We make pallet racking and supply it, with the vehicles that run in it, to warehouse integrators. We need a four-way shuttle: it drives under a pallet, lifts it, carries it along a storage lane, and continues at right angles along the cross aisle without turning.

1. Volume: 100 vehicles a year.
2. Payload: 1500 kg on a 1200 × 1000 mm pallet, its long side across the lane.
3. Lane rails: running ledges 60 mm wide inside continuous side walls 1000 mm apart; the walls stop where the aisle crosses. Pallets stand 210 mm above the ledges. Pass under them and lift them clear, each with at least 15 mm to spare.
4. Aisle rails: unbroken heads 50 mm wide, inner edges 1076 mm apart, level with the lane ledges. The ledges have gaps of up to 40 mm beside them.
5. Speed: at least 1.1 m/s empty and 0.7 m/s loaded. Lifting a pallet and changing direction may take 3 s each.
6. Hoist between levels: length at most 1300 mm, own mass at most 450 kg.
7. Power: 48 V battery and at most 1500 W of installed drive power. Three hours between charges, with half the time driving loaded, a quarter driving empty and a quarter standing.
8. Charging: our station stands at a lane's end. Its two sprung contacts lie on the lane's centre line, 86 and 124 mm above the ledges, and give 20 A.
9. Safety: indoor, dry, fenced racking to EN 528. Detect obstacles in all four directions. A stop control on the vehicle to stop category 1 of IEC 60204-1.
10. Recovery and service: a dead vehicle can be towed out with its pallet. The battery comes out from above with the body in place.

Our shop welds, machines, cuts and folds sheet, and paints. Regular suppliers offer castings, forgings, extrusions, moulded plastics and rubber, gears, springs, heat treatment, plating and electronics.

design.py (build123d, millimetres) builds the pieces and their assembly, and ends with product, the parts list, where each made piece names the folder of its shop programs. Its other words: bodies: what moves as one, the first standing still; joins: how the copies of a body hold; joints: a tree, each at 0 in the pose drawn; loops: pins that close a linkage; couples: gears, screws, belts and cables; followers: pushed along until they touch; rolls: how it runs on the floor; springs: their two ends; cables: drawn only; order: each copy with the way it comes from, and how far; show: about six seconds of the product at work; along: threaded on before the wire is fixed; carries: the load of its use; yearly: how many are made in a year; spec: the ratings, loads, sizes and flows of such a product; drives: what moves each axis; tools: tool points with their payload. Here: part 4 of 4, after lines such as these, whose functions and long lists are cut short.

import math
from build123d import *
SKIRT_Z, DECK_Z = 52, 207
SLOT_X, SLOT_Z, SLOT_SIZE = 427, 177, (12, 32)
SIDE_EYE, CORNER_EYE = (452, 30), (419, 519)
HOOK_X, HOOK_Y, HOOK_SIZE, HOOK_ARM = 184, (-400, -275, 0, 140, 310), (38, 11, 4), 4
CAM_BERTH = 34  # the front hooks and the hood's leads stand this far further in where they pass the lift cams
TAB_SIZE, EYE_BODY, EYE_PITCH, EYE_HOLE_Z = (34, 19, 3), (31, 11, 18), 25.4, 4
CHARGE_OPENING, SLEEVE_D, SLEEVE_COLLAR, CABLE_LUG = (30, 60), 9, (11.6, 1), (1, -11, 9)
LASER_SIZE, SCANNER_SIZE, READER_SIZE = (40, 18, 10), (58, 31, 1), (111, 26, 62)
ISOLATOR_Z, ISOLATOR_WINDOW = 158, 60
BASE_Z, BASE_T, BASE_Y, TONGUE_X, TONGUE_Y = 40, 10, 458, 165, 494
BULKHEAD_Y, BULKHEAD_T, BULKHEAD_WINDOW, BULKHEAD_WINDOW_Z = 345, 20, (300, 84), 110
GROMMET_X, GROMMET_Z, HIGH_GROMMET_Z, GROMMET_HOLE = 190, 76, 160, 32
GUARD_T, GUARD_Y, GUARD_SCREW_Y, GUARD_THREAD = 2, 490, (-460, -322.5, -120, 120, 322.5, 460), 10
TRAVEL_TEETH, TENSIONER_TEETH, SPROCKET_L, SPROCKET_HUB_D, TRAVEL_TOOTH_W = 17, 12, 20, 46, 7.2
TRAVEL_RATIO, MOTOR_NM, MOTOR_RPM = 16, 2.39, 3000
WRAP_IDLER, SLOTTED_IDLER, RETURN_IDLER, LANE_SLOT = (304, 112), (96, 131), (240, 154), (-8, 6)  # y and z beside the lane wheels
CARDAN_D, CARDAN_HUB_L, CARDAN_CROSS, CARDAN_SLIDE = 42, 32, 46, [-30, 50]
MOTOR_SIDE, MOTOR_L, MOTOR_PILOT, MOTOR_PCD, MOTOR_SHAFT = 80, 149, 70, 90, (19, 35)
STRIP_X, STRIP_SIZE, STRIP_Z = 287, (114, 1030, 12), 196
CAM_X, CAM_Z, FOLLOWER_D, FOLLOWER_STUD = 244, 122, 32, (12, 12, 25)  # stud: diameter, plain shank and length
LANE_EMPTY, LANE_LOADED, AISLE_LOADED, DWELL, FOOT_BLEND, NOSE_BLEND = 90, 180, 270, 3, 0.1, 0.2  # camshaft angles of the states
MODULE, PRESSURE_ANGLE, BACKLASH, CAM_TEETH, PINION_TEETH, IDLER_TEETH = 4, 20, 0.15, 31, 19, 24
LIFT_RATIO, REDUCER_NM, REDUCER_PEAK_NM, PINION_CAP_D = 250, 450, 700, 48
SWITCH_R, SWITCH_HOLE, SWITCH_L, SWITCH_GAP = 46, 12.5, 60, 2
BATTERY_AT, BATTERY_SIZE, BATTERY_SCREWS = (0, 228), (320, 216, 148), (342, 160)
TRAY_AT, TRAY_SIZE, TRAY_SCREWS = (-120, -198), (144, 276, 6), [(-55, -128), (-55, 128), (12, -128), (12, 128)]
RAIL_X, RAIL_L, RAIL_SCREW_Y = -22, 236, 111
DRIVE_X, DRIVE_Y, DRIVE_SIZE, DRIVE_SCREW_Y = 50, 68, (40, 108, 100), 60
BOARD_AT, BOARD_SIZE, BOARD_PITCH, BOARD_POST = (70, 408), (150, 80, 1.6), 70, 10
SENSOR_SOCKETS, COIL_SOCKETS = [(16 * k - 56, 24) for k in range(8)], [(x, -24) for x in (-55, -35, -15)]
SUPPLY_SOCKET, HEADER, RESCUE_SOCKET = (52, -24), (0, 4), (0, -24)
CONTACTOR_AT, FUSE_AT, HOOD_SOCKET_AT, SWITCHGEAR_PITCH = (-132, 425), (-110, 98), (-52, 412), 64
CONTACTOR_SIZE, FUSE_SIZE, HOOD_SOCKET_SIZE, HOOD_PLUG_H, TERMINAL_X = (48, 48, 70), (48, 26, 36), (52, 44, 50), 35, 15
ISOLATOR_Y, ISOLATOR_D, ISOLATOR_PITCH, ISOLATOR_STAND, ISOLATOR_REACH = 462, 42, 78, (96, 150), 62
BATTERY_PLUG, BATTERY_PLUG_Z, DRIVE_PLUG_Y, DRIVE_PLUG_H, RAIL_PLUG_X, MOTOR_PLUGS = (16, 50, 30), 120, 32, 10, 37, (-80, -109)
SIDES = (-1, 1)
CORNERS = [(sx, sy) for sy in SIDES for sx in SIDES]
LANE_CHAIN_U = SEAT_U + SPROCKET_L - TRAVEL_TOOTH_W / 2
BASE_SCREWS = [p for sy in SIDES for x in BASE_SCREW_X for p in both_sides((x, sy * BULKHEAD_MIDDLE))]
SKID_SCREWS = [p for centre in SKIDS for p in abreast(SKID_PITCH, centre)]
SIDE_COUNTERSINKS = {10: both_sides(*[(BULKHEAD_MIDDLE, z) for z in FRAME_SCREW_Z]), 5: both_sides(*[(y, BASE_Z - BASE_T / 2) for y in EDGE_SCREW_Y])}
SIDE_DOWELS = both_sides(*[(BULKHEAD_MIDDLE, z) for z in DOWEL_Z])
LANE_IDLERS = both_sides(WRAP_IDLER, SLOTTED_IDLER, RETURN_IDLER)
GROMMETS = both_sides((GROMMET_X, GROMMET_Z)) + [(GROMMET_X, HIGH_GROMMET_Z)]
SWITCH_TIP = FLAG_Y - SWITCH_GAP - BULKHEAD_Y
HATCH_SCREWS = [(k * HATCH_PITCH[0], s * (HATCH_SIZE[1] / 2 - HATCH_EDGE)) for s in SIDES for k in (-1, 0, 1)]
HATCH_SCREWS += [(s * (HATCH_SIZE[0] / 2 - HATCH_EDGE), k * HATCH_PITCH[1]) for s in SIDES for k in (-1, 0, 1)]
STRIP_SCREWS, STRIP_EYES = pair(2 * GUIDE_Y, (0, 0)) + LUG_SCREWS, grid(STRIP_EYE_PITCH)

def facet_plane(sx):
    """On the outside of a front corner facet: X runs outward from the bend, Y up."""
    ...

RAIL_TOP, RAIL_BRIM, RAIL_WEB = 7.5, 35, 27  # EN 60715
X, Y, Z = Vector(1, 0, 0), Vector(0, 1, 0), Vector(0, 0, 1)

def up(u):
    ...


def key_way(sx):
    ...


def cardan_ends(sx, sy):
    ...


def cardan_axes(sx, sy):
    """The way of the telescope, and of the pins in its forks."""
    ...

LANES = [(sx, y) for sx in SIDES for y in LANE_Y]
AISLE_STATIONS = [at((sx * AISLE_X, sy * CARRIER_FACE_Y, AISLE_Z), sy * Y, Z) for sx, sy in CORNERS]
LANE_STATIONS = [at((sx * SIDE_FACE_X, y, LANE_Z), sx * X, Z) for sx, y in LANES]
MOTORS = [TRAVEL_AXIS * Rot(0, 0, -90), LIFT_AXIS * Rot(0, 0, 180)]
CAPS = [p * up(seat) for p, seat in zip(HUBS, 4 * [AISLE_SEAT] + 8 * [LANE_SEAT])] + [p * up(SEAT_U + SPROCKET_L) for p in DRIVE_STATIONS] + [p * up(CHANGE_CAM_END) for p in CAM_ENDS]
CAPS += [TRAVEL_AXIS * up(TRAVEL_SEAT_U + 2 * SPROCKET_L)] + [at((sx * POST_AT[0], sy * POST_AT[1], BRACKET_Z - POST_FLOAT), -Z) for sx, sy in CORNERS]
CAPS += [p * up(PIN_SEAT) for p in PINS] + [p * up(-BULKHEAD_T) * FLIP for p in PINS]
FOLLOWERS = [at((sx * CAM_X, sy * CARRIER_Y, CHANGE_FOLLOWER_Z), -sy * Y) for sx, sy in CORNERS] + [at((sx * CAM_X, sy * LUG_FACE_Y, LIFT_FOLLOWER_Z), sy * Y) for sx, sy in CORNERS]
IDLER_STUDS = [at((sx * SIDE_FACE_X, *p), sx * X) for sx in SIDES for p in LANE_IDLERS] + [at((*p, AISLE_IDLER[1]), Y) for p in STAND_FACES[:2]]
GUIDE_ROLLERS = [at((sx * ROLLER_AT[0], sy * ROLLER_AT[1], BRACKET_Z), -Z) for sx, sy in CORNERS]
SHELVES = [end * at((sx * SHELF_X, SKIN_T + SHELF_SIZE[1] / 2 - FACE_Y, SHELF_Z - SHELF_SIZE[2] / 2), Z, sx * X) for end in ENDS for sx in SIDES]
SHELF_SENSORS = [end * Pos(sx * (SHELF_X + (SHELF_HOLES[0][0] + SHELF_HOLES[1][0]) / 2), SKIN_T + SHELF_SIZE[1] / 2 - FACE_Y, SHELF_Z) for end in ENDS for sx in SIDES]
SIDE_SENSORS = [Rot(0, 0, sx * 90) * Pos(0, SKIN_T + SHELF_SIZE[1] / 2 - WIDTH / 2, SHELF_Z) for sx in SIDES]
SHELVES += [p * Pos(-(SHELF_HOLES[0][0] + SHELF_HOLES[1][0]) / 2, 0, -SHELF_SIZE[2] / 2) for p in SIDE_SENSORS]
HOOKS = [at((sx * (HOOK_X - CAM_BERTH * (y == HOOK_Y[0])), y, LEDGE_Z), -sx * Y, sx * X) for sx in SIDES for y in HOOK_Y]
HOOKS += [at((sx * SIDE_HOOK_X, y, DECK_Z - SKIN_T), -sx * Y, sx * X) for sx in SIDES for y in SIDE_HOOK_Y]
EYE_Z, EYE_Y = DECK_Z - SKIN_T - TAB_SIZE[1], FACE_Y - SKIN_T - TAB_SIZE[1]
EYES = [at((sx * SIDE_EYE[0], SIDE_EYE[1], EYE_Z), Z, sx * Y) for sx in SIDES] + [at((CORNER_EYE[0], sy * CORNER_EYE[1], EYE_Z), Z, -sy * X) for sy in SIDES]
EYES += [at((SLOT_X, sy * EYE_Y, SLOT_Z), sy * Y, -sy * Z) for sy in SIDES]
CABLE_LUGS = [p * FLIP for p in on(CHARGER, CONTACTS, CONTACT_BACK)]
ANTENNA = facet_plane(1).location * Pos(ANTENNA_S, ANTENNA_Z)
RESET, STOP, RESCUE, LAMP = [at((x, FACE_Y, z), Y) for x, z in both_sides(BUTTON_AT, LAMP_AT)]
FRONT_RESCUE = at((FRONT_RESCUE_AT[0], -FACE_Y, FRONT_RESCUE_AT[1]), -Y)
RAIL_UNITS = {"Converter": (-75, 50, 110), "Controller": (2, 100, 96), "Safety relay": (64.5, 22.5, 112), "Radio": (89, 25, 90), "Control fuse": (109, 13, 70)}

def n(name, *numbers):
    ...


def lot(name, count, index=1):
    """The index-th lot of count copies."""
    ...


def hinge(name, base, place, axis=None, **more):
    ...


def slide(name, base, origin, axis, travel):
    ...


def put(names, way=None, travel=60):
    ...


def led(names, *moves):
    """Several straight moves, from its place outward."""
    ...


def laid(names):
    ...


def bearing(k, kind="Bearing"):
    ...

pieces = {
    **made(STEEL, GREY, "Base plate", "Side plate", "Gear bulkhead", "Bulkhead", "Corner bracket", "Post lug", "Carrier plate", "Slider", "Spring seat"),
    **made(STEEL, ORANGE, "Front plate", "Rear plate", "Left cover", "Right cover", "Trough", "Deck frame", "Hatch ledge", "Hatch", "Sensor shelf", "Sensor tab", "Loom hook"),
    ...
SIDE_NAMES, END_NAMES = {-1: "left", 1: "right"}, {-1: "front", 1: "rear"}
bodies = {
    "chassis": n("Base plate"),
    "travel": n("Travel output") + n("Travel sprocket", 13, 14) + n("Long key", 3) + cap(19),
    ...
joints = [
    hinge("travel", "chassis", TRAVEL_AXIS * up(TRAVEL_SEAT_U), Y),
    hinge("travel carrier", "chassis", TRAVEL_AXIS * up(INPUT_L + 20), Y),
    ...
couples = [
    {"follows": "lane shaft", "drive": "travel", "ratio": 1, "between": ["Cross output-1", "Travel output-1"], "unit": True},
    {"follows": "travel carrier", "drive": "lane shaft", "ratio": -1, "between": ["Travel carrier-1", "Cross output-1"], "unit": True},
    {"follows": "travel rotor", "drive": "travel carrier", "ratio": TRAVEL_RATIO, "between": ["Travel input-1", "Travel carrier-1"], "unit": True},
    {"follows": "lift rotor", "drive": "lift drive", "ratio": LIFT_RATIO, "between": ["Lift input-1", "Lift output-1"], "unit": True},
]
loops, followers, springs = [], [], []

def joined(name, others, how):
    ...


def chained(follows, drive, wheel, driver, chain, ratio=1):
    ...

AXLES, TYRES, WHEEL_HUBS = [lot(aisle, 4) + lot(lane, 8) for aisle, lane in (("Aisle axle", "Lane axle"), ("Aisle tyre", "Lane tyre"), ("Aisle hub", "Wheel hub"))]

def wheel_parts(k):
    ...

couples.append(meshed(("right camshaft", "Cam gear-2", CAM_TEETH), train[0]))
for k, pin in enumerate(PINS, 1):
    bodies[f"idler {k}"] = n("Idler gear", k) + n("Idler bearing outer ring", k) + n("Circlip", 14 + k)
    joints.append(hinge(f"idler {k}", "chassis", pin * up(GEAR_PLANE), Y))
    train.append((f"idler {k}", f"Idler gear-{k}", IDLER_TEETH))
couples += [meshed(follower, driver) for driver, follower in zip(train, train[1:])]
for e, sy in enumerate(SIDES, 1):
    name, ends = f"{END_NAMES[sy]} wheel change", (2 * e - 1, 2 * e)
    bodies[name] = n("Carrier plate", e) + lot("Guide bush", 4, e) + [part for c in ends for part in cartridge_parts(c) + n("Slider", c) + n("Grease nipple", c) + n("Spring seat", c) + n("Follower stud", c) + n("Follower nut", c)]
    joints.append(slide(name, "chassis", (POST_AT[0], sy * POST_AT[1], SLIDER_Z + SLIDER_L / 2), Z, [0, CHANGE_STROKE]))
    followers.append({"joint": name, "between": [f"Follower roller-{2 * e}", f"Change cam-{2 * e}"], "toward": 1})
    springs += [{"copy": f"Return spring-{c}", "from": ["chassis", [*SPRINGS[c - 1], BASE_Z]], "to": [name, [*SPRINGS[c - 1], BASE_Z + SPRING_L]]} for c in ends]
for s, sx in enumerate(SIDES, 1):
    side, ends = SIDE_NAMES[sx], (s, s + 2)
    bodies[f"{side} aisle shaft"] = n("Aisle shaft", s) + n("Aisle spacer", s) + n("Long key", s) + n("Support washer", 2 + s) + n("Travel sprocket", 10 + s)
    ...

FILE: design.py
for c, (sx, sy) in enumerate(CORNERS, 1):
    corner, carrier, side = f"{END_NAMES[sy]} {SIDE_NAMES[sx]}", f"{END_NAMES[sy]} wheel change", SIDE_NAMES[sx]
    (inner, outer), (way, pin) = cardan_ends(sx, sy), cardan_axes(sx, sy)
    bodies.update({
        f"aisle wheel {c}": wheel_parts(c) + n("Aisle key", c) + n("Stub key", c) + n("Cardan hub", 2 * c) + n("Set screw", 2 * c),
        f"{corner} inner cross": n("Cardan cross", 2 * c - 1),
        f"{corner} cardan": n("Cardan tube", c),
        f"{corner} telescope": n("Cardan slider", c),
        f"{corner} outer cross": n("Cardan cross", 2 * c),
        f"{corner} change roller": n("Follower roller", c),
        f"{corner} lift roller": n("Follower roller", 4 + c),
        f"{corner} guide roller": n("Guide roller", c),
    })
    joints += [
        hinge(f"aisle wheel {c}", carrier, AISLE_STATIONS[c - 1], Y),
        hinge(f"{corner} inner cross", f"{side} aisle shaft", inner, key_way(sx)),
        hinge(f"{corner} cardan", f"{corner} inner cross", inner, pin),
        slide(f"{corner} telescope", f"{corner} cardan", (inner + outer) / 2, way, CARDAN_SLIDE),
        hinge(f"{corner} outer cross", f"{corner} telescope", outer, pin),
        hinge(f"{corner} change roller", carrier, FOLLOWERS[c - 1] * up(8)),
        hinge(f"{corner} lift roller", f"{side} pallet lift", FOLLOWERS[3 + c] * up(8)),
        hinge(f"{corner} guide roller", "chassis", GUIDE_ROLLERS[c - 1] * up(8)),
    ]
    loops += [{"between": [f"{corner} outer cross", f"aisle wheel {c}"], "at": list(outer + key_way(sx) * ear), "axis": list(key_way(sx))} for ear in (-15.5, 15.5)]

for k, (sx, y) in enumerate(LANES, 1):
    chain, driver = f"Lane chain-{1 + (sx > 0)}", f"Travel sprocket-{9 + (sx > 0)}"
    bodies[f"lane wheel {k}"] = wheel_parts(4 + k) + n("Lane key", k) + n("Travel sprocket", k)
    joints.append(hinge(f"lane wheel {k}", "chassis", LANE_STATIONS[k - 1], -X))
    couples.append(chained(f"lane wheel {k}", "lane shaft", f"Travel sprocket-{k}", driver, chain))

# Each tensioner: the joint and the sprocket that drive its chain, the chain, and the way it turns.
TENSIONERS = [("lane shaft", 8 + s, f"Lane chain-{s}", 1 if p[1] == RETURN_IDLER[1] else -1) for s in (1, 2) for p in LANE_IDLERS] + [("travel", 12 + s, f"Aisle chain-{s}", 1) for s in (1, 2)]
for k, (drive, driver, chain, way) in enumerate(TENSIONERS, 1):
    bodies[f"tensioner {k}"] = n("Tensioner roller", k)
    joints.append(hinge(f"tensioner {k}", "chassis", IDLER_STUDS[k - 1] * up(LANE_CHAIN_U), Y if drive == "travel" else -X))
    couples.append(chained(f"tensioner {k}", drive, f"Tensioner roller-{k}", f"Travel sprocket-{driver}", chain, way * TRAVEL_TEETH / TENSIONER_TEETH))

# Side plates with their lugs, carriers, strips and hood are MAG welded. The tyres are cast onto their hubs.
# Screws, nuts, studs and dowels are set with medium thread lock, but for those of hatch and tensioners; chains, gears, cams and bushes are greased.
joins = []
for s in (1, 2):
    joins += joined(f"Side plate-{s}", n("Corner bracket", s, s + 2) + n("Post lug", s, s + 2), "weld") + joined(f"Side plate-{s}", lot("Dowel", 4, s), "press")
    joins += joined(f"Carrier plate-{s}", lot("Slider", 2, s) + lot("Spring seat", 2, s), "weld")
    joins += joined(f"Lift beam-{s}", n("Lifting strip", s), "weld") + joined(f"Lift beam-{s}", n("Strip post", s, s + 2), "press")
    cover = "Left cover-1" if s == 1 else "Right cover-1"
    joins += joined(f"Trough-{s}", ["Deck frame-1", cover], "weld") + joined(cover, n("Sensor shelf", 4 + s) + n("Loom hook", *range(8 + 3 * s, 11 + 3 * s)), "weld")
    joins += joined("Front plate-1" if s == 1 else "Rear plate-1", ["Deck frame-1", "Left cover-1", "Right cover-1"] + lot("Sensor shelf", 2, s) + n("Sensor tab", 4 + s), "weld")
    joins += [[f"Half shaft-{s}", f"Bearing inner ring-{s}", "press"], [f"Shaft housing-{s}", f"Bearing outer ring-{s}", "press"]]
joins += [["Deck frame-1", "Hatch ledge-1", "weld"], ["Left cover-1", "Sensor tab-1", "weld"]] + joined("Right cover-1", n("Sensor tab", 2, 3, 4), "weld")
joins += joined("Hatch ledge-1", lot("Loom hook", 2 * len(HOOK_Y)), "weld")
joins += joined("Mounting rail-1", [f"{name}-1" for name in RAIL_UNITS], "snap")
for c in range(1, 5):
    joins += joined(f"Slider-{c}", lot("Guide bush", 2, c), "press") + joined(f"Guide housing-{c}", lot("Guide bush", 2, 4 + c) + n("Wiper", c), "press")
    joins += [[f"Aisle shaft-{2 - c % 2}", f"Bearing inner ring-{2 + c}", "press"], [f"Shaft block-{c}", f"Bearing outer ring-{2 + c}", "press"]]
    joins += [[f"Camshaft-{2 - c % 2}", f"Cam bearing inner ring-{c}", "press"], ["Gear bulkhead-1" if c <= 2 else "Bulkhead-1", f"Cam bearing outer ring-{c}", "press"]]
for k in range(1, 13):
    joins += [[AXLES[k - 1], f"Wheel bearing inner ring-{k}", "press"], [f"Wheel housing-{k}", f"Wheel bearing outer ring-{k}", "press"], [TYRES[k - 1], WHEEL_HUBS[k - 1], "overmould"]]
for k in range(1, 4):
    joins += [[f"Idler pin-{k}", f"Idler bearing inner ring-{k}", "press"], [f"Idler gear-{k}", f"Idler bearing outer ring-{k}", "press"]]


def cartridge(k, out, keyway):
    """The bearing is pressed into the housing by its outer ring, and the axle into the bearing against its inner ring."""
    keys = put(n("Aisle key", k) + n("Stub key", k), keyway, 20) if k <= 4 else led(n("Lane key", k - 4), 8 * keyway, 70 * out)
    steps = [put(n("Wheel housing", k)), put(bearing(k, "Wheel bearing"), out, 70), put(n("Circlip", k), out, 20), put([AXLES[k - 1]], -out, 130), keys]
    return [{"group": f"cartridge {k}", "steps": steps}, {"group": f"wheel {k}", "steps": [put([WHEEL_HUBS[k - 1]]), {"put": [TYRES[k - 1]], "in_place": "poured"}]}]


def tensioners(numbers, out):
    return [*[put(n("Tensioner stud", k) + n("Tensioner roller", k), out, 30) for k in numbers], *[led(n(name, *numbers), -off * out, 120 * Z) for name, off in (("Tensioner washer", 15.5), ("Tensioner nut", 13.5))]]


def capped(numbers, out):
    return [put(n("End cap", *numbers), out, 20), put(n("Cap screw", *numbers), out, 30)]


def gearmotor(name, k, case, toward, keyway, *more):
    motor = n("Motor stator", k) + n("Motor rotor", k)
    return {"group": name, "steps": [put(motor), put(n("Motor key", k), keyway, 20), put(case, -toward, 50), put(lot("Motor screw", 4, k), toward, 30), *more]}


order = [put(n("Base plate")), put(n("Gear bulkhead") + n("Bulkhead"), Z), put(lot("Base screw", len(BASE_SCREWS)), -Z, 30)]
for s, sx in enumerate(SIDES, 1):
    order += [{"group": f"side {s}", "steps": [put(n("Side plate", s)), put(n("Corner bracket", s, s + 2) + n("Post lug", s, s + 2), sx * X)]}, put([f"@side {s}"], sx * X)]
    order += [put(lot("Dowel", len(SIDE_DOWELS), s), sx * X, 30), put(lot("Frame screw", len(SIDE_COUNTERSINKS[10]), s) + lot("Edge screw", len(SIDE_COUNTERSINKS[5]), s), sx * X, 30)]
order += [put(lot("Bulkhead grommet", len(GROMMETS)), -Y, 30)]
order += [put(n("Guide roller stud", c) + n("Guide roller", c), -Z, 20) for c in range(1, 5)]
for c, (sx, sy) in enumerate(CORNERS, 1):
    steps = [put(n("Guide housing", c)), put(n("Guide bush", 7 + 2 * c), -Z, 70), put(n("Guide bush", 8 + 2 * c), Z, 40), put(n("Wiper", c), Z, 10), put(n("Grease nipple", 4 + c), -sy * Y, 10)]
    order += [{"group": f"guide {c}", "steps": steps}, put([f"@guide {c}"], Z, 180)]
for k in range(1, 4):
    steps = [put(n("Idler gear", k)), put(bearing(k, "Idler bearing"), -Y, 40), put(n("Circlip", 14 + k), -Y, 10), put(n("Idler pin", k), Y, 40), *capped([23 + k], -Y)]
    order += [{"group": f"idler gear {k}", "steps": steps}, put([f"@idler gear {k}"], -Y), *capped([26 + k], Y)]
order += [
    gearmotor("travel gearmotor", 1, n("Travel reducer") + n("Travel input") + n("Travel carrier") + n("Travel output") + n("Cross output"), -Y, Z, put(n("Stub key", 11, 12), Y, 20)),
    put(["@travel gearmotor"], Z, 180),
    put(lot("Foot screw", 4), -Z, 30),
    gearmotor("lift gearmotor", 2, n("Lift reducer") + n("Lift input") + n("Lift output"), Y, -Z, put(n("Pinion key"), -Z, 20)),
    led(["@lift gearmotor"], 75 * Y, 160 * Z),
    put(lot("Reducer screw", 4), -Y, 30),
    put(n("Long key", 3), Z, 20),
    put(n("Lift pinion"), -Y, 70), put(n("Pinion cap"), -Y, 20), put(n("Cap screw", len(CAPS) + 1), -Y, 30),
    put(n("Travel sprocket", 13), Y), put(n("Travel sprocket", 14), Y), *capped([19], Y),
]
for s, sx in enumerate(SIDES, 1):
    stack = [n("Travel sprocket", 10 + s), n("Aisle spacer", s)][::-sx]
    order += [{"group": f"block {c}", "steps": [put(n("Shaft block", c)), put(bearing(2 + c), -sy * Y, 30)]} for c, sy in zip((s, s + 2), SIDES)]
    steps = [put(n("Aisle shaft", s)), put(n("Long key", s), key_way(sx), 20), *[put(part, Y, 100) for part in stack], put(n("Support washer", 2 + s), -Y)]
    steps += [put([f"@block {c}"], sy * Y) for c, sy in zip((s, s + 2), SIDES)] + [put(n("Stub key", 4 + s, 6 + s), key_way(sx), 20)]
    order += [{"group": f"aisle shaft {s}", "steps": steps}, put([f"@aisle shaft {s}"], Z, 180), put(lot("Shaft block washer", 4, s), Z, 160), put(lot("Shaft block screw", 4, s), Z, 160)]
for s, sx in enumerate(SIDES, 1):
    out, wheels = sx * X, range(4 * s + 1, 4 * s + 5)
    steps = [put(n("Shaft housing", s)), put(bearing(s), out, 30), put(n("Circlip", 12 + s), out, 20), put(n("Support washer", s), -out, 20), put(n("Half shaft", s), -out), led(n("Short key", s), 8 * Z, 30 * out), put(n("Stub key", 8 + s), Z, 20)]
    order += [put(lot("Joint hub", 2, s) + n("Joint cross", s), out, 40), {"group": f"half shaft {s}", "steps": steps}, put([f"@half shaft {s}"], out, 320), put(lot("Housing screw", 4, 12 + s), out, 30)]
    order += [put(n("Set screw", 7 + 2 * s), Y, 15), put(n("Set screw", 8 + 2 * s), Z, 15)]
    for k in wheels:
        order += [*cartridge(k, out, Z), put([f"@cartridge {k}"], out), put(lot("Housing screw", 4, k), out, 30)]
    order += [*tensioners(range(6 * s - 5, 6 * s + 1), out), put(lot("Travel sprocket", 4, s) + n("Travel sprocket", 8 + s), out, 70), laid(n("Lane chain", s))]
    order += [put([f"@wheel {k}"], out) for k in wheels] + capped([*wheels, 12 + s], out)
order += [put(n("Cam switch", 1, 2), Y, 40), put(n("Switch nut", 1, 2), Y, 30), put(n("Switch nut", 3, 4), -Y, 20)]
order += [put(n("Camshaft", 1, 2), -Y, 1000)]
# Both camshafts stand with their keyways up when their gears go into mesh. Their bearings are pressed by both rings at once.
for e, sy in enumerate(SIDES, 1):
    out, ends = sy * Y, (2 * e - 1, 2 * e)
    order += [put(bearing(c, "Cam bearing"), out, 160) for c in ends] + [put(n("Camshaft key", *ends), Z, 20)]
    order += [put(n("Cam gear", 1, 2), out, 140)] if sy < 0 else [put(n("Cam spacer", 5, 6), out, 140), put(n("Cam flag", 1, 2), out, 110), put(n("Cam spacer", 7, 8), out, 110)]
    order += [put(n("Lift cam", *ends), out, 80), put(n("Cam spacer", *ends), out), put(n("Change key", *ends), out, 25), put(n("Change cam", *ends), out, 30), *capped([14 + c for c in ends], out)]
for s in (1, 2):
    order += [{"group": f"stand {s}", "steps": [put(n("Tensioner stand", s)), *tensioners([12 + s], Y)]}, put([f"@stand {s}"], Z, 160), put(lot("Stand screw", 2, s), -Z, 25), laid(n("Aisle chain", s))]
order += [put(lot("Cardan hub", 2, c) + lot("Cardan cross", 2, c) + n("Cardan tube", c) + n("Cardan slider", c), sy * Y, 380) for c, (sx, sy) in enumerate(CORNERS, 1)]
for e, sy in enumerate(SIDES, 1):
    out, ends = sy * Y, (2 * e - 1, 2 * e)
    steps = [put(n("Carrier plate", e)), put(n("Slider", *ends) + n("Spring seat", *ends), -out), put(n("Guide bush", *[2 * c - 1 for c in ends]), -Z, 40), put(n("Guide bush", *[2 * c for c in ends]), Z, 40)]
    steps += [put(n("Follower stud", c) + n("Follower roller", c), -out, 30) for c in ends] + [put(n("Follower nut", *ends), out, 20)] + [put(n("Grease nipple", c), sx * X, 10) for c, sx in zip(ends, SIDES)]
    order += [{"group": f"carrier {e}", "steps": steps}, put([f"@carrier {e}"], out), put(n("Carrier post", *ends), Z, 180), *capped([19 + c for c in ends], -Z)]
    order += [put(n("Return spring", *ends), -out, 35), put(n("Spring guide", *ends), Z, 160), put(n("Spring guide screw", *ends), Z, 170)]
    for c, sx in zip(ends, SIDES):
        order += [*cartridge(c, out, key_way(sx)), put([f"@cartridge {c}"], out, 90), put(lot("Housing screw", 4, c), out, 30), put(lot("Set screw", 2, c), key_way(sx), 15), put([f"@wheel {c}"], out, 70)]
    order += capped(ends, out)
order += [
    {"group": "tray", "steps": [put(n("Electrical tray")), put(n("Mounting rail") + n("Servo drive", 1, 2), Z), put(lot("Rail screw", 2) + lot("Drive screw", 4), Z, 15), *[put(n(name), Z) for name in RAIL_UNITS]]},
    put(["@tray"], Z, 180), put(lot("Tray screw", 4), Z, 20),
    put(n("Contactor") + n("Hood socket") + n("Fuse holder") + lot("Board post", 6), Z, 180), put(n("Interface board"), Z, 160), put(lot("Switchgear screw", 6) + lot("Board screw", 6), Z, 20),
    {"group": "isolator", "steps": [put(n("Isolator stand")), put(n("Isolator"), Y, 40), put(n("Switchgear screw", 7, 8), Y, 15)]},
    put(["@isolator"], Z, 160), put(lot("Stand screw", 2, 3), -Z, 25),
    put(n("Battery"), Z, 180), put(lot("Battery screw", 4), Z, 20),
]
# The skids go over the harness once it is laid: down inboard of the camshafts, then sideways under the chains.
order += [led(n("Chain skid", s), -22 * Y, 10 * Z, -35 * sx * X, 170 * Z) for s, sx in enumerate(SIDES, 1)] + [put(lot("Skid screw", len(SKID_SCREWS)), -Z, 25)]
hood = [put(n("Deck frame")), put(n("Hatch ledge"), -Z), put(n("Trough", 1, 2), -Z), put(n("Left cover") + n("Right cover"), Z), put(n("Front plate"), -Y), put(n("Rear plate"), Y)]
hood += [put(lot("Sensor shelf", len(SHELVES)) + lot("Sensor tab", 6) + lot("Loom hook", len(HOOKS)), -Z, 160)]
hood += [step for k, p in enumerate(EYES, 1) for step in (put(n("Photo eye", k), Plane(p).y_dir, 15), put(lot("Eye screw", 2, k), Plane(p).y_dir, 16))]
hood += [put(n("Distance laser", e) + n("Obstacle sensor", e), -sy * Y, 40) for e, sy in enumerate(SIDES, 1)]
hood += [put(n("Obstacle sensor", 2 + s), -sx * X, 40) for s, sx in enumerate(SIDES, 1)]
hood += [
    put(lot("Sensor screw", 12), -Z, 15), put(n("Code reader"), -Z), put(n("Sensor screw", 13, 14), Z, 15),
    put(n("Charging block"), -Y), put(n("Charging contact", 1, 2) + n("Block sleeve", 1, 2), -Y), put(n("Contact screw", 1, 2) + n("Block screw", 1, 2), -Y, 35), put(n("Contact sleeve", 1, 2) + n("Block nut", 1, 2), Y, 30),
    put(n("Cable lug", 1, 2), Y, 20), put(n("Contact washer", 1, 2), Y, 20), put(n("Contact nut", 1, 2), Y, 20),
    put(n("Antenna"), facet_plane(1).z_dir, 20), put(n("Antenna nut"), -facet_plane(1).z_dir, 15),
    put(n("Stop button") + n("Reset button") + n("Signal lamp") + n("Rescue socket"), Y, 40), put(n("Stop button nut") + lot("Panel nut", 3), -Y, 35),
    put(n("Rescue socket", 2), -Y, 40), put(n("Panel nut", 4), Y, 35),
]
order += [put(n("Chain guard", 1, 2), -Z), put(lot("Guard screw", 2 * len(GUARD_SCREW_Y)), -Z, 15)]
order += [{"group": "hood", "steps": hood}, put(["@hood"], Z, 200), put(lot("Hood screw", 8), Z, 20), put(n("Hood plug"), Z, 20)]
for s, sx in enumerate(SIDES, 1):
    steps = [put(n("Lifting strip", s)), put(n("Lift beam", s), -Z), put(n("Strip post", s, s + 2) + n("Follower lug", s, s + 2), -Z), put(lot("Strip screw", len(STRIP_SCREWS), s), Z, 30)]
    steps += [step for c, sy in zip((s, s + 2), SIDES) for step in (put(n("Follower stud", 4 + c) + n("Follower roller", 4 + c), sy * Y, 30), put(n("Follower nut", 4 + c), -sy * Y, 15))]
    order += [{"group": f"strip {s}", "steps": steps}, put([f"@strip {s}"], Z, 180)]
# The guide housings are screwed tight from below once the posts have lined them up.
order += [put(n("Foot screw", *range(5, 21)), -Z, 30), put(n("Hatch"), Z), put(lot("Hatch screw", len(HATCH_SCREWS)), Z, 15)]


# Cables
# The hood's leads are tied into its hooks, the others onto mounts on the base plate; ties and lead-end plugs aren't drawn
LOOM_Z, FLOOR_Z, END_Y, RISER_Y, HOOP_Z = 193.5, BASE_Z + 4.5, 520, -36, 180  # under the deck, on the base plate, behind the end plates, behind and over the tray
RED, BLUE, ORANGE_CABLE, SIGNAL, SENSOR = "red rubber", "blue rubber", "orange rubber", "grey rubber", "black rubber"


def cable(d, finish, *corners):
    """Straight runs from corner to corner, with bends of four diameters' radius, or three where room is short. Every end is on the chassis or its hood."""
    points = [Vector(p) for p in corners]
    ways = [(b - a).normalized() for a, b in zip(points, points[1:])]
    reach = [0, *[4 * d * math.tan(math.radians(a.get_angle(b) / 2)) for a, b in zip(ways, ways[1:])], 0]
    room = [min(1, (b - a).length / (ra + rb + 1e-6)) for a, b, ra, rb in zip(points, points[1:], reach, reach[1:])]
    reach = [r * min(before, after) for r, before, after in zip(reach, [1, *room], [*room, 1])]
    marks = [mark for k, way in enumerate(ways) for mark in ((points[k] + way * reach[k], way), (points[k + 1] - way * reach[k + 1], way))]
    marks = marks[:1] + [mark for last, mark in zip(marks, marks[1:]) if (mark[0] - last[0]).length > 0.5]
    return {"d": d, "finish": finish, "through": [["chassis", [round(v, 2) for v in p], [round(v, 4) for v in way]] for p, way in marks]}


def drop(p, z):
    """Straight down from a height onto a terminal."""
    return [(p[0], p[1], z), p]


def hoop(d, finish, a, b, z=HOOP_Z):
    return cable(d, finish, *drop(a, z)[::-1], *drop(b, z))


def rail_plug(name, sx, y=0):
    centre, _, height = RAIL_UNITS[name]
    return (TRAY_AT[0] + RAIL_X + sx * RAIL_PLUG_X, TRAY_AT[1] + centre + y, BASE_Z + TRAY_SIZE[2] + RAIL_TOP + height - 12)


def drive_plug(sy, k, x=0, y=0):
    """sy: -1 travel, 1 lift. k: -1 supply (plus at x = -4, minus at x = 4), 0 motor, 1 signals."""
    return (TRAY_AT[0] + DRIVE_X + sy * x, TRAY_AT[1] + sy * (DRIVE_Y + k * DRIVE_PLUG_Y + y), BASE_Z + TRAY_SIZE[2] + DRIVE_SIZE[2] + DRIVE_PLUG_H)


def motor_plug(k, plug, below=0, aside=0):
    return tuple((MOTORS[k] * Pos(aside, MOTOR_SIDE / 2 + 10 - below, MOTOR_PLUGS[plug])).position)


def lift_lead(d, finish, start, z, plug, x):
    """Over the travel reducer, and down beside the lift motor."""
    end = motor_plug(1, plug)
    return cable(d, finish, *drop(start, z)[::-1], *drop((x, *end[1:]), z), end)


def socket(p):
    return (BOARD_AT[0] + p[0], BOARD_AT[1] + p[1], BASE_Z + BOARD_POST + BOARD_SIZE[2])


def post(centre, size, side):
    return Vector(centre[0] + side * TERMINAL_X, centre[1], BASE_Z + size[2] + 6)


def battery_plug(y, z):
    return (-(BATTERY_SIZE[0] + BATTERY_PLUG[0]) / 2, BATTERY_AT[1] + y, BASE_Z + BATTERY_PLUG_Z + z)


def hood_socket(sx, y, z):
    return (HOOD_SOCKET_AT[0] + sx * HOOD_SOCKET_SIZE[0] / 2, HOOD_SOCKET_AT[1] + y, z)


def hood_plug(column, row):
    """From under the deck down into the hood's plug."""
    return drop((HOOD_SOCKET_AT[0] + 10 * column - 20, HOOD_SOCKET_AT[1] + 10 * row - 15, BASE_Z + HOOD_SOCKET_SIZE[2] + HOOD_PLUG_H), LOOM_Z)


def forward(sx, x, z, back, lane):
    """From behind the rear bulkhead through a low grommet, and down to a lane on the base plate."""
    x, z = sx * GROMMET_X + x, GROMMET_Z + z
    return [(x, back, z), (x, BULKHEAD_Y - 20, z), (sx * lane, 255, FLOOR_Z)]


def riser(lane, z, terminal):
    """Along a left lane through the chain's skid and under the half shaft, up behind the tray, and onto a terminal."""
    x = 25 - lane
    return [(-lane, 50, FLOOR_Z), (x, 0, FLOOR_Z), (x, RISER_Y, FLOOR_Z), (x, RISER_Y, z), *drop(terminal, z)]


def inward(sy, lane, z, y=END_Y):
    """Behind an end plate to a lane, and up under the deck."""
    return [(lane, sy * y, z), (lane, sy * y, LOOM_Z)]


def rearward(sx, row):
    """Through the hooks under the ledge, from the front to the hood's plug, and inboard of the lift cams at both ends."""
    lane, into = 199 + 5 * row, hood_plug(2 + 2 * sx, row)
    inner = lane - CAM_BERTH
    way = [(inner, -425), (inner, HOOK_Y[0] + 20), (lane, HOOK_Y[1] - 20), (lane, HOOK_Y[-1] + 20), (inner, into[0][1])]
    return [*[(sx * x, y, LOOM_Z) for x, y in way], *into]


FUSE_OUT, FUSE_IN, CONTACTOR_OUT, CONTACTOR_IN = [post(*unit, s) for unit in ((FUSE_AT, FUSE_SIZE), (CONTACTOR_AT, CONTACTOR_SIZE)) for s in SIDES]
ISOLATOR_OUT, ISOLATOR_IN = [Vector(1 - ISOLATOR_D / 2, ISOLATOR_Y - 22, ISOLATOR_Z + 6 * s) for s in SIDES]
ANTENNA_END, ANTENNA_BEND = [tuple((ANTENNA * up(-u)).position) for u in (11, 23)]
SENSOR_TOPS = [tuple((p * up(sum(size[1:]))).position) for p, size in zip(SHELF_SENSORS + SIDE_SENSORS, 2 * [LASER_SIZE, SCANNER_SIZE] + 2 * [SCANNER_SIZE])]
READER_END = (SHELVES[0] * Pos(-READER_SIZE[0] / 2, 0, -30)).position
COIL, LIFT_BRAKE, TRAVEL_BRAKE = [socket(p) for p in COIL_SOCKETS]
TRAVEL_BRAKE_END, LIFT_BRAKE_END = motor_plug(0, 0, 5, -12), motor_plug(1, 0, 5, -12)

# 48 V rail: battery (30 Ah) - 60 A fuse - isolator - contactor - both servo drives (25 A, 60 A peak), on 10 mm2; the charging contacts reach the battery's charge port (20 A) on 6 mm2.
# 24 V rail: converter (5 A), fed behind the isolator on 10 mm2 through a 5 A fuse - controller, radio, safety relay and interface board (sensors 0.3 A).
# 24 V stop rail (1.1 A): through the safety relay's delayed contacts to the board, whose three outputs feed the contactor's coil and both brakes.
# Travel and lift motor: each has a motor cable (4 x 2.5 mm2) and an encoder cable to its drive, and a brake cable to the board. CAN joins controller, drives and battery.
# Every lead of the hood ends in the hood plug, which is pulled through the hatch; its socket passes them on.
# Stop button: two channels to the safety relay. Its instant contacts make both drives brake to a stand; 2 s later the delayed ones take the torque off
# and drop contactor and brakes (stop category 1, IEC 60204-1). Only the reset button arms it again. With a pallet, travel is held to 0.8 m/s.
# Rescue sockets, front and rear, on the same contacts of the hood plug: 24 V from outside opens the travel brake, so that a dead shuttle can be towed. There is no fan.
cables = [
    # 48 V
    cable(6, RED, battery_plug(-25, 8), (battery_plug(0, 8)[0], FUSE_IN.Y, 168), *drop(tuple(FUSE_IN + Z * 4), 168)),
    cable(6, RED, *drop(tuple(FUSE_OUT + Z * 4), 140)[::-1], (-195, FUSE_OUT.Y, 140), (-195, 180, ISOLATOR_IN.Z), (-195, 392, ISOLATOR_IN.Z), ISOLATOR_IN - X * 90, ISOLATOR_IN),
    cable(6, RED, ISOLATOR_OUT, ISOLATOR_OUT - X * 65, *drop(tuple(CONTACTOR_IN + Z * 4), ISOLATOR_OUT.Z)),
    cable(6, RED, CONTACTOR_OUT - (X + Y) * 3, CONTACTOR_OUT - (X + Y) * 13, *forward(-1, -8, 5, CONTACTOR_OUT.Y - 20, 220), *riser(220, HOOP_Z + 2, drive_plug(1, -1, -4, 7))),
    cable(6, BLUE, *drop(battery_plug(12, -15), 60)[::-1], (-170, 130, 60), (-170, 95, FLOOR_Z), *riser(170, HOOP_Z + 9, drive_plug(1, -1, 4, 7))),
    *[hoop(6, colour, drive_plug(1, -1, x, -7), drive_plug(-1, -1, x, -7), HOOP_Z + 4 + x) for colour, x in ((RED, -4), (BLUE, 4))],
    cable(6, RED, CONTACTOR_IN - Y * 4, CONTACTOR_IN - Y * 23, (-165, CONTACTOR_IN.Y - 23, CONTACTOR_IN.Z), *forward(-1, -8, -3, CONTACTOR_IN.Y - 23, 227), *riser(227, 150, rail_plug("Control fuse", -1))),
    hoop(3, RED, rail_plug("Control fuse", 1), rail_plug("Converter", -1, 8), HOOP_Z - 2),
    hoop(3, BLUE, drive_plug(-1, -1, 4, 7), rail_plug("Converter", -1, -16)),
    # Motors, encoders, brakes and contactor coil
    hoop(11, ORANGE_CABLE, drive_plug(-1, 0), motor_plug(0, 0), HOOP_Z + 12),
    lift_lead(11, ORANGE_CABLE, drive_plug(1, 0), HOOP_Z + 12, 0, 58),
    hoop(4, SIGNAL, drive_plug(-1, 1, -4, 6), motor_plug(0, 1)),
    lift_lead(4, SIGNAL, drive_plug(1, 1, 4, 6), HOOP_Z, 1, 70),
    cable(4, SENSOR, *drop(TRAVEL_BRAKE, 72)[::-1], (90, 394, 72), *forward(1, 5, -4, 394, 218), (218, TRAVEL_BRAKE_END[1], FLOOR_Z), *drop((47, *TRAVEL_BRAKE_END[1:]), FLOOR_Z), TRAVEL_BRAKE_END),
    cable(4, SENSOR, *drop(LIFT_BRAKE, 78)[::-1], (90, 388, 78), *forward(1, -3, 2, 388, 212), (212, LIFT_BRAKE_END[1], FLOOR_Z), *drop(LIFT_BRAKE_END, FLOOR_Z)),
    cable(4, SENSOR, *drop(COIL, 66)[::-1], (-20, 373, 62), (CONTACTOR_AT[0], 373, 56), (CONTACTOR_AT[0], CONTACTOR_AT[1] - CONTACTOR_SIZE[1] / 2, 56)),
    # 24 V, buses and stop circuit
    *[hoop(4, SIGNAL, rail_plug("Converter", 1, 10 - 10 * k), rail_plug(name, 1, y), 171 + 7 * k) for k, (name, y) in enumerate((("Controller", -36), ("Safety relay", -5), ("Radio", 0)))],
    hoop(4, SIGNAL, rail_plug("Controller", 1, 44), rail_plug("Radio", 1, -7), 169),
    *[hoop(4, SIGNAL, rail_plug("Controller", 1, y), drive_plug(sy, 1, -4 * sy, -6), 172) for sy, y in ((-1, -16), (1, 32))],
    *[hoop(3, SIGNAL, rail_plug("Safety relay", 1, y), drive_plug(sy, 1, -4 * sy, 3), 168) for sy, y in ((-1, 0), (1, 5))],
    cable(4, SIGNAL, *drop(battery_plug(-12, -15), 80)[::-1], (-178, 130, 66), (-178, 95, FLOOR_Z), *riser(178, 172, rail_plug("Controller", -1, 30))),
    cable(5, SIGNAL, *drop(socket(SUPPLY_SOCKET), 88)[::-1], (-20, 379, 88), *forward(-1, 6, -6, 379, 187), *riser(187, 176, rail_plug("Safety relay", -1, 5))),
    cable(7, SIGNAL, *drop(socket(HEADER), 98)[::-1], (0, 384, 98), *forward(-1, 7, 2, 386, 194), *riser(194, HOOP_Z - 4, rail_plug("Controller", 1, 14))),
    # Cam switches
    cable(3, SENSOR, (-CAM_X, BULKHEAD_Y + SWITCH_TIP - SWITCH_L, CAM_Z - SWITCH_R), (-CAM_X, 262, CAM_Z - SWITCH_R), (-233, 225, FLOOR_Z), *riser(233, 170, rail_plug("Controller", -1, 18))),
    cable(3, SENSOR, (CAM_X, BULKHEAD_Y + SWITCH_TIP - SWITCH_L, CAM_Z - SWITCH_R), (CAM_X, 262, CAM_Z - SWITCH_R), (198, 180, FLOOR_Z), (198, 116, FLOOR_Z), (-160, 116, FLOOR_Z), *riser(160, 186, rail_plug("Controller", -1, 6))),
    # From the hood's socket: sensors and lamp, stop and reset, antenna, brake release and board inputs
    *[cable(d, finish, hood_socket(-1, -16, GROMMET_Z + z), *forward(-1, 0, z, HOOD_SOCKET_AT[1] - 18, lane), *riser(lane, over, end)) for d, finish, z, lane, over, end in (
        (7, SIGNAL, 8, 202, 183, rail_plug("Controller", -1, -20)), (5, SIGNAL, 0, 209, 173, rail_plug("Safety relay", -1, -5)), (3, SENSOR, -7, 214, 160, tuple(Vector(rail_plug("Radio", -0.5)) + Z * 12)))],
    cable(4, SENSOR, hood_socket(1, -14, 66), *drop(socket(RESCUE_SOCKET), 66)),
    *[cable(3, SENSOR, hood_socket(1, 15 - 4 * (k % 2), 66 + 3 * k), *drop(socket(p), 66 + 3 * k)) for k, p in enumerate(SENSOR_SOCKETS)],
    # The hood's front: distance laser, obstacle sensor, code reader, brake release and antenna. Five leads share the right hooks, 4 mm apart
    *[cable(3, SENSOR, *drop(SENSOR_TOPS[k], LOOM_Z)[::-1], *rearward(sx, 0)) for k, sx in enumerate(SIDES)],
    cable(4, SENSOR, READER_END, READER_END + X * 24, (READER_END.X + 24, READER_END.Y, LOOM_Z), *rearward(-1, 1)),
    cable(3, SENSOR, ANTENNA_END, ANTENNA_BEND, (*ANTENNA_BEND[:2], 163), (380, -END_Y, 163), *inward(-1, 150, 163), *rearward(1, 0.8)),
    cable(4, SENSOR, *drop(tuple(FRONT_RESCUE.position + Vector(0, 24, 11)), LOOM_Z)[::-1], *rearward(1, 3.2)),
    # Its rear: both sensors, and the four units in the plate
    *[cable(3, SENSOR, *drop(SENSOR_TOPS[k], LOOM_Z)[::-1], *hood_plug(column, 3)) for k, column in ((2, 3), (3, 1))],
    *[cable(4, SENSOR, *drop(tuple(p.position + Vector(0, -24, 11)), LOOM_Z)[::-1], *hood_plug(2, row)) for row, p in enumerate((STOP, LAMP, RESET, RESCUE))],
]
for k, lug in enumerate(CABLE_LUGS):  # Charging contacts to the hood's plug, and its socket to the battery
    tip, z, colour = (lug * Pos(CABLE_LUG[1], 0, CABLE_LUG[2])).position, 148 + 8 * k, (BLUE, RED)[k]
    cables.append(cable(5, colour, tip, (tip.X, tip.Y + 17, tip.Z), (-55 - 25 * k, -END_Y - 3, z), *inward(-1, -150 - 8 * k, z, END_Y + 3), *rearward(-1, 2 + k)))
    start, port, x = hood_socket(-1, 10 * k - 2, 70), battery_plug(BATTERY_PLUG[1] / 2, 7 * k - 7), -189 + 5 * k
    cables.append(cable(5, colour, start, *drop((start[0] - 18, start[1], port[2] - 12), start[2]), (x, 386, port[2]), (x, 330, port[2]), (port[0], 280, port[2]), port))
for sx, top in zip(SIDES, SENSOR_TOPS[4:]):  # Side eyes and side sensors, through the covers' hooks and round behind the rear plate
    eye = Vector(sx * SIDE_EYE[0], SIDE_EYE[1] + EYE_BODY[0] / 2, EYE_Z + 6)
    for k, lead in enumerate(([eye, eye + Y * 15], [Vector(p) for p in drop(top, 190)[::-1]])):
        x, z = sx * (376 - 8 * k), 169 + 5 * k
        cables.append(cable(3, SENSOR, *lead, (x, lead[1].Y, DECK_Z - 8), (x, END_Y, DECK_Z - 8), (x, END_Y, z), *inward(1, sx * (160 + 6 * k), z), *hood_plug(2 + sx, 2 - k)))
for sy in SIDES:  # Corner eyes and slot eyes, over the right wheels
    corner = Vector(CORNER_EYE[0] - EYE_BODY[0] / 2, sy * CORNER_EYE[1], EYE_Z + 6)
    leads = [corner, corner - X * 12, (360, sy * (END_Y - 3), SLOT_Z - 3)], [(SLOT_X, sy * EYE_Y, SLOT_Z - 9), (SLOT_X - 8, sy * (END_Y - 3), SLOT_Z - 9)]
    for k, lead in enumerate(leads):
        home = inward(sy, 180 - 6 * k, lead[-1][2], END_Y - 3) + (rearward(1, 2.4 - 0.8 * k) if sy < 0 else hood_plug(3 - 2 * k, 0))
        cables.append(cable(3, SENSOR, *lead, *home))

PAYLOAD, CAM_GEARING = 1500, CAM_TEETH / PINION_TEETH
TRAVEL_NM, LIFT_NM = round(0.9 * MOTOR_NM * TRAVEL_RATIO), min(REDUCER_NM, round(0.85 * MOTOR_NM * LIFT_RATIO))

product = {
    "name": "Four-way pallet shuttle",
    "yearly": 100,
    "pieces": pieces,
    "bodies": bodies,
    "joins": joins,
    "joints": joints,
    "loops": loops,
    "couples": couples,
    "followers": followers,
    "springs": springs,
    "drives": [
        {"joint": "travel", "by": ["Motor stator-1", "Motor rotor-1"], "rated": TRAVEL_NM, "peak": 3 * TRAVEL_NM, "speed": 6 * MOTOR_RPM / TRAVEL_RATIO, "brake": True},
        {"joint": "lift drive", "by": ["Motor stator-2", "Motor rotor-2"], "rated": LIFT_NM, "peak": REDUCER_PEAK_NM, "speed": 6 * MOTOR_RPM / LIFT_RATIO, "brake": True},
    ],
    "tools": [{"on": f"Lifting strip-{s}", "at": [sx * STRIP_X, 0, STRIP_Z + STRIP_SIZE[2]], "payload_kg": PAYLOAD / 2} for s, sx in enumerate(SIDES, 1)],
    "carries": [{"on": n("Lifting strip", 1, 2), "newtons": round(PAYLOAD * 9.81)}],
    # Cams and chains can be reached from below, beside the carriers: it works inside fenced racking (EN 528), and is isolated from the rear face for service.
    # It runs on rails, on its treads: along X on the four aisle wheels and, with these raised, along Y on the eight lane wheels.
    "rolls": {"along": [1, 0, 0], "wheels": [[f"aisle wheel {c}", f"Aisle tyre-{c}"] for c in range(1, 5)], "driven_by": "aisle wheel 1"},
    "cables": cables,
    "order": order,
    "show": [
        {"move": {"travel": 540}, "seconds": 1.2},
        {"move": {"lift drive": LANE_EMPTY * CAM_GEARING}, "seconds": 0.9},
        {"move": {"lift drive": LANE_LOADED * CAM_GEARING}, "seconds": 1.1},
        {"move": {"lift drive": AISLE_LOADED * CAM_GEARING}, "seconds": 0.9},
        {"move": {"travel": 0}, "seconds": 1.2},
        {"move": {"lift drive": 360 * CAM_GEARING}, "seconds": 1.1},
    ],
    "spec": {"grams": 360000, "volts": 48, "watts": 1500},
}
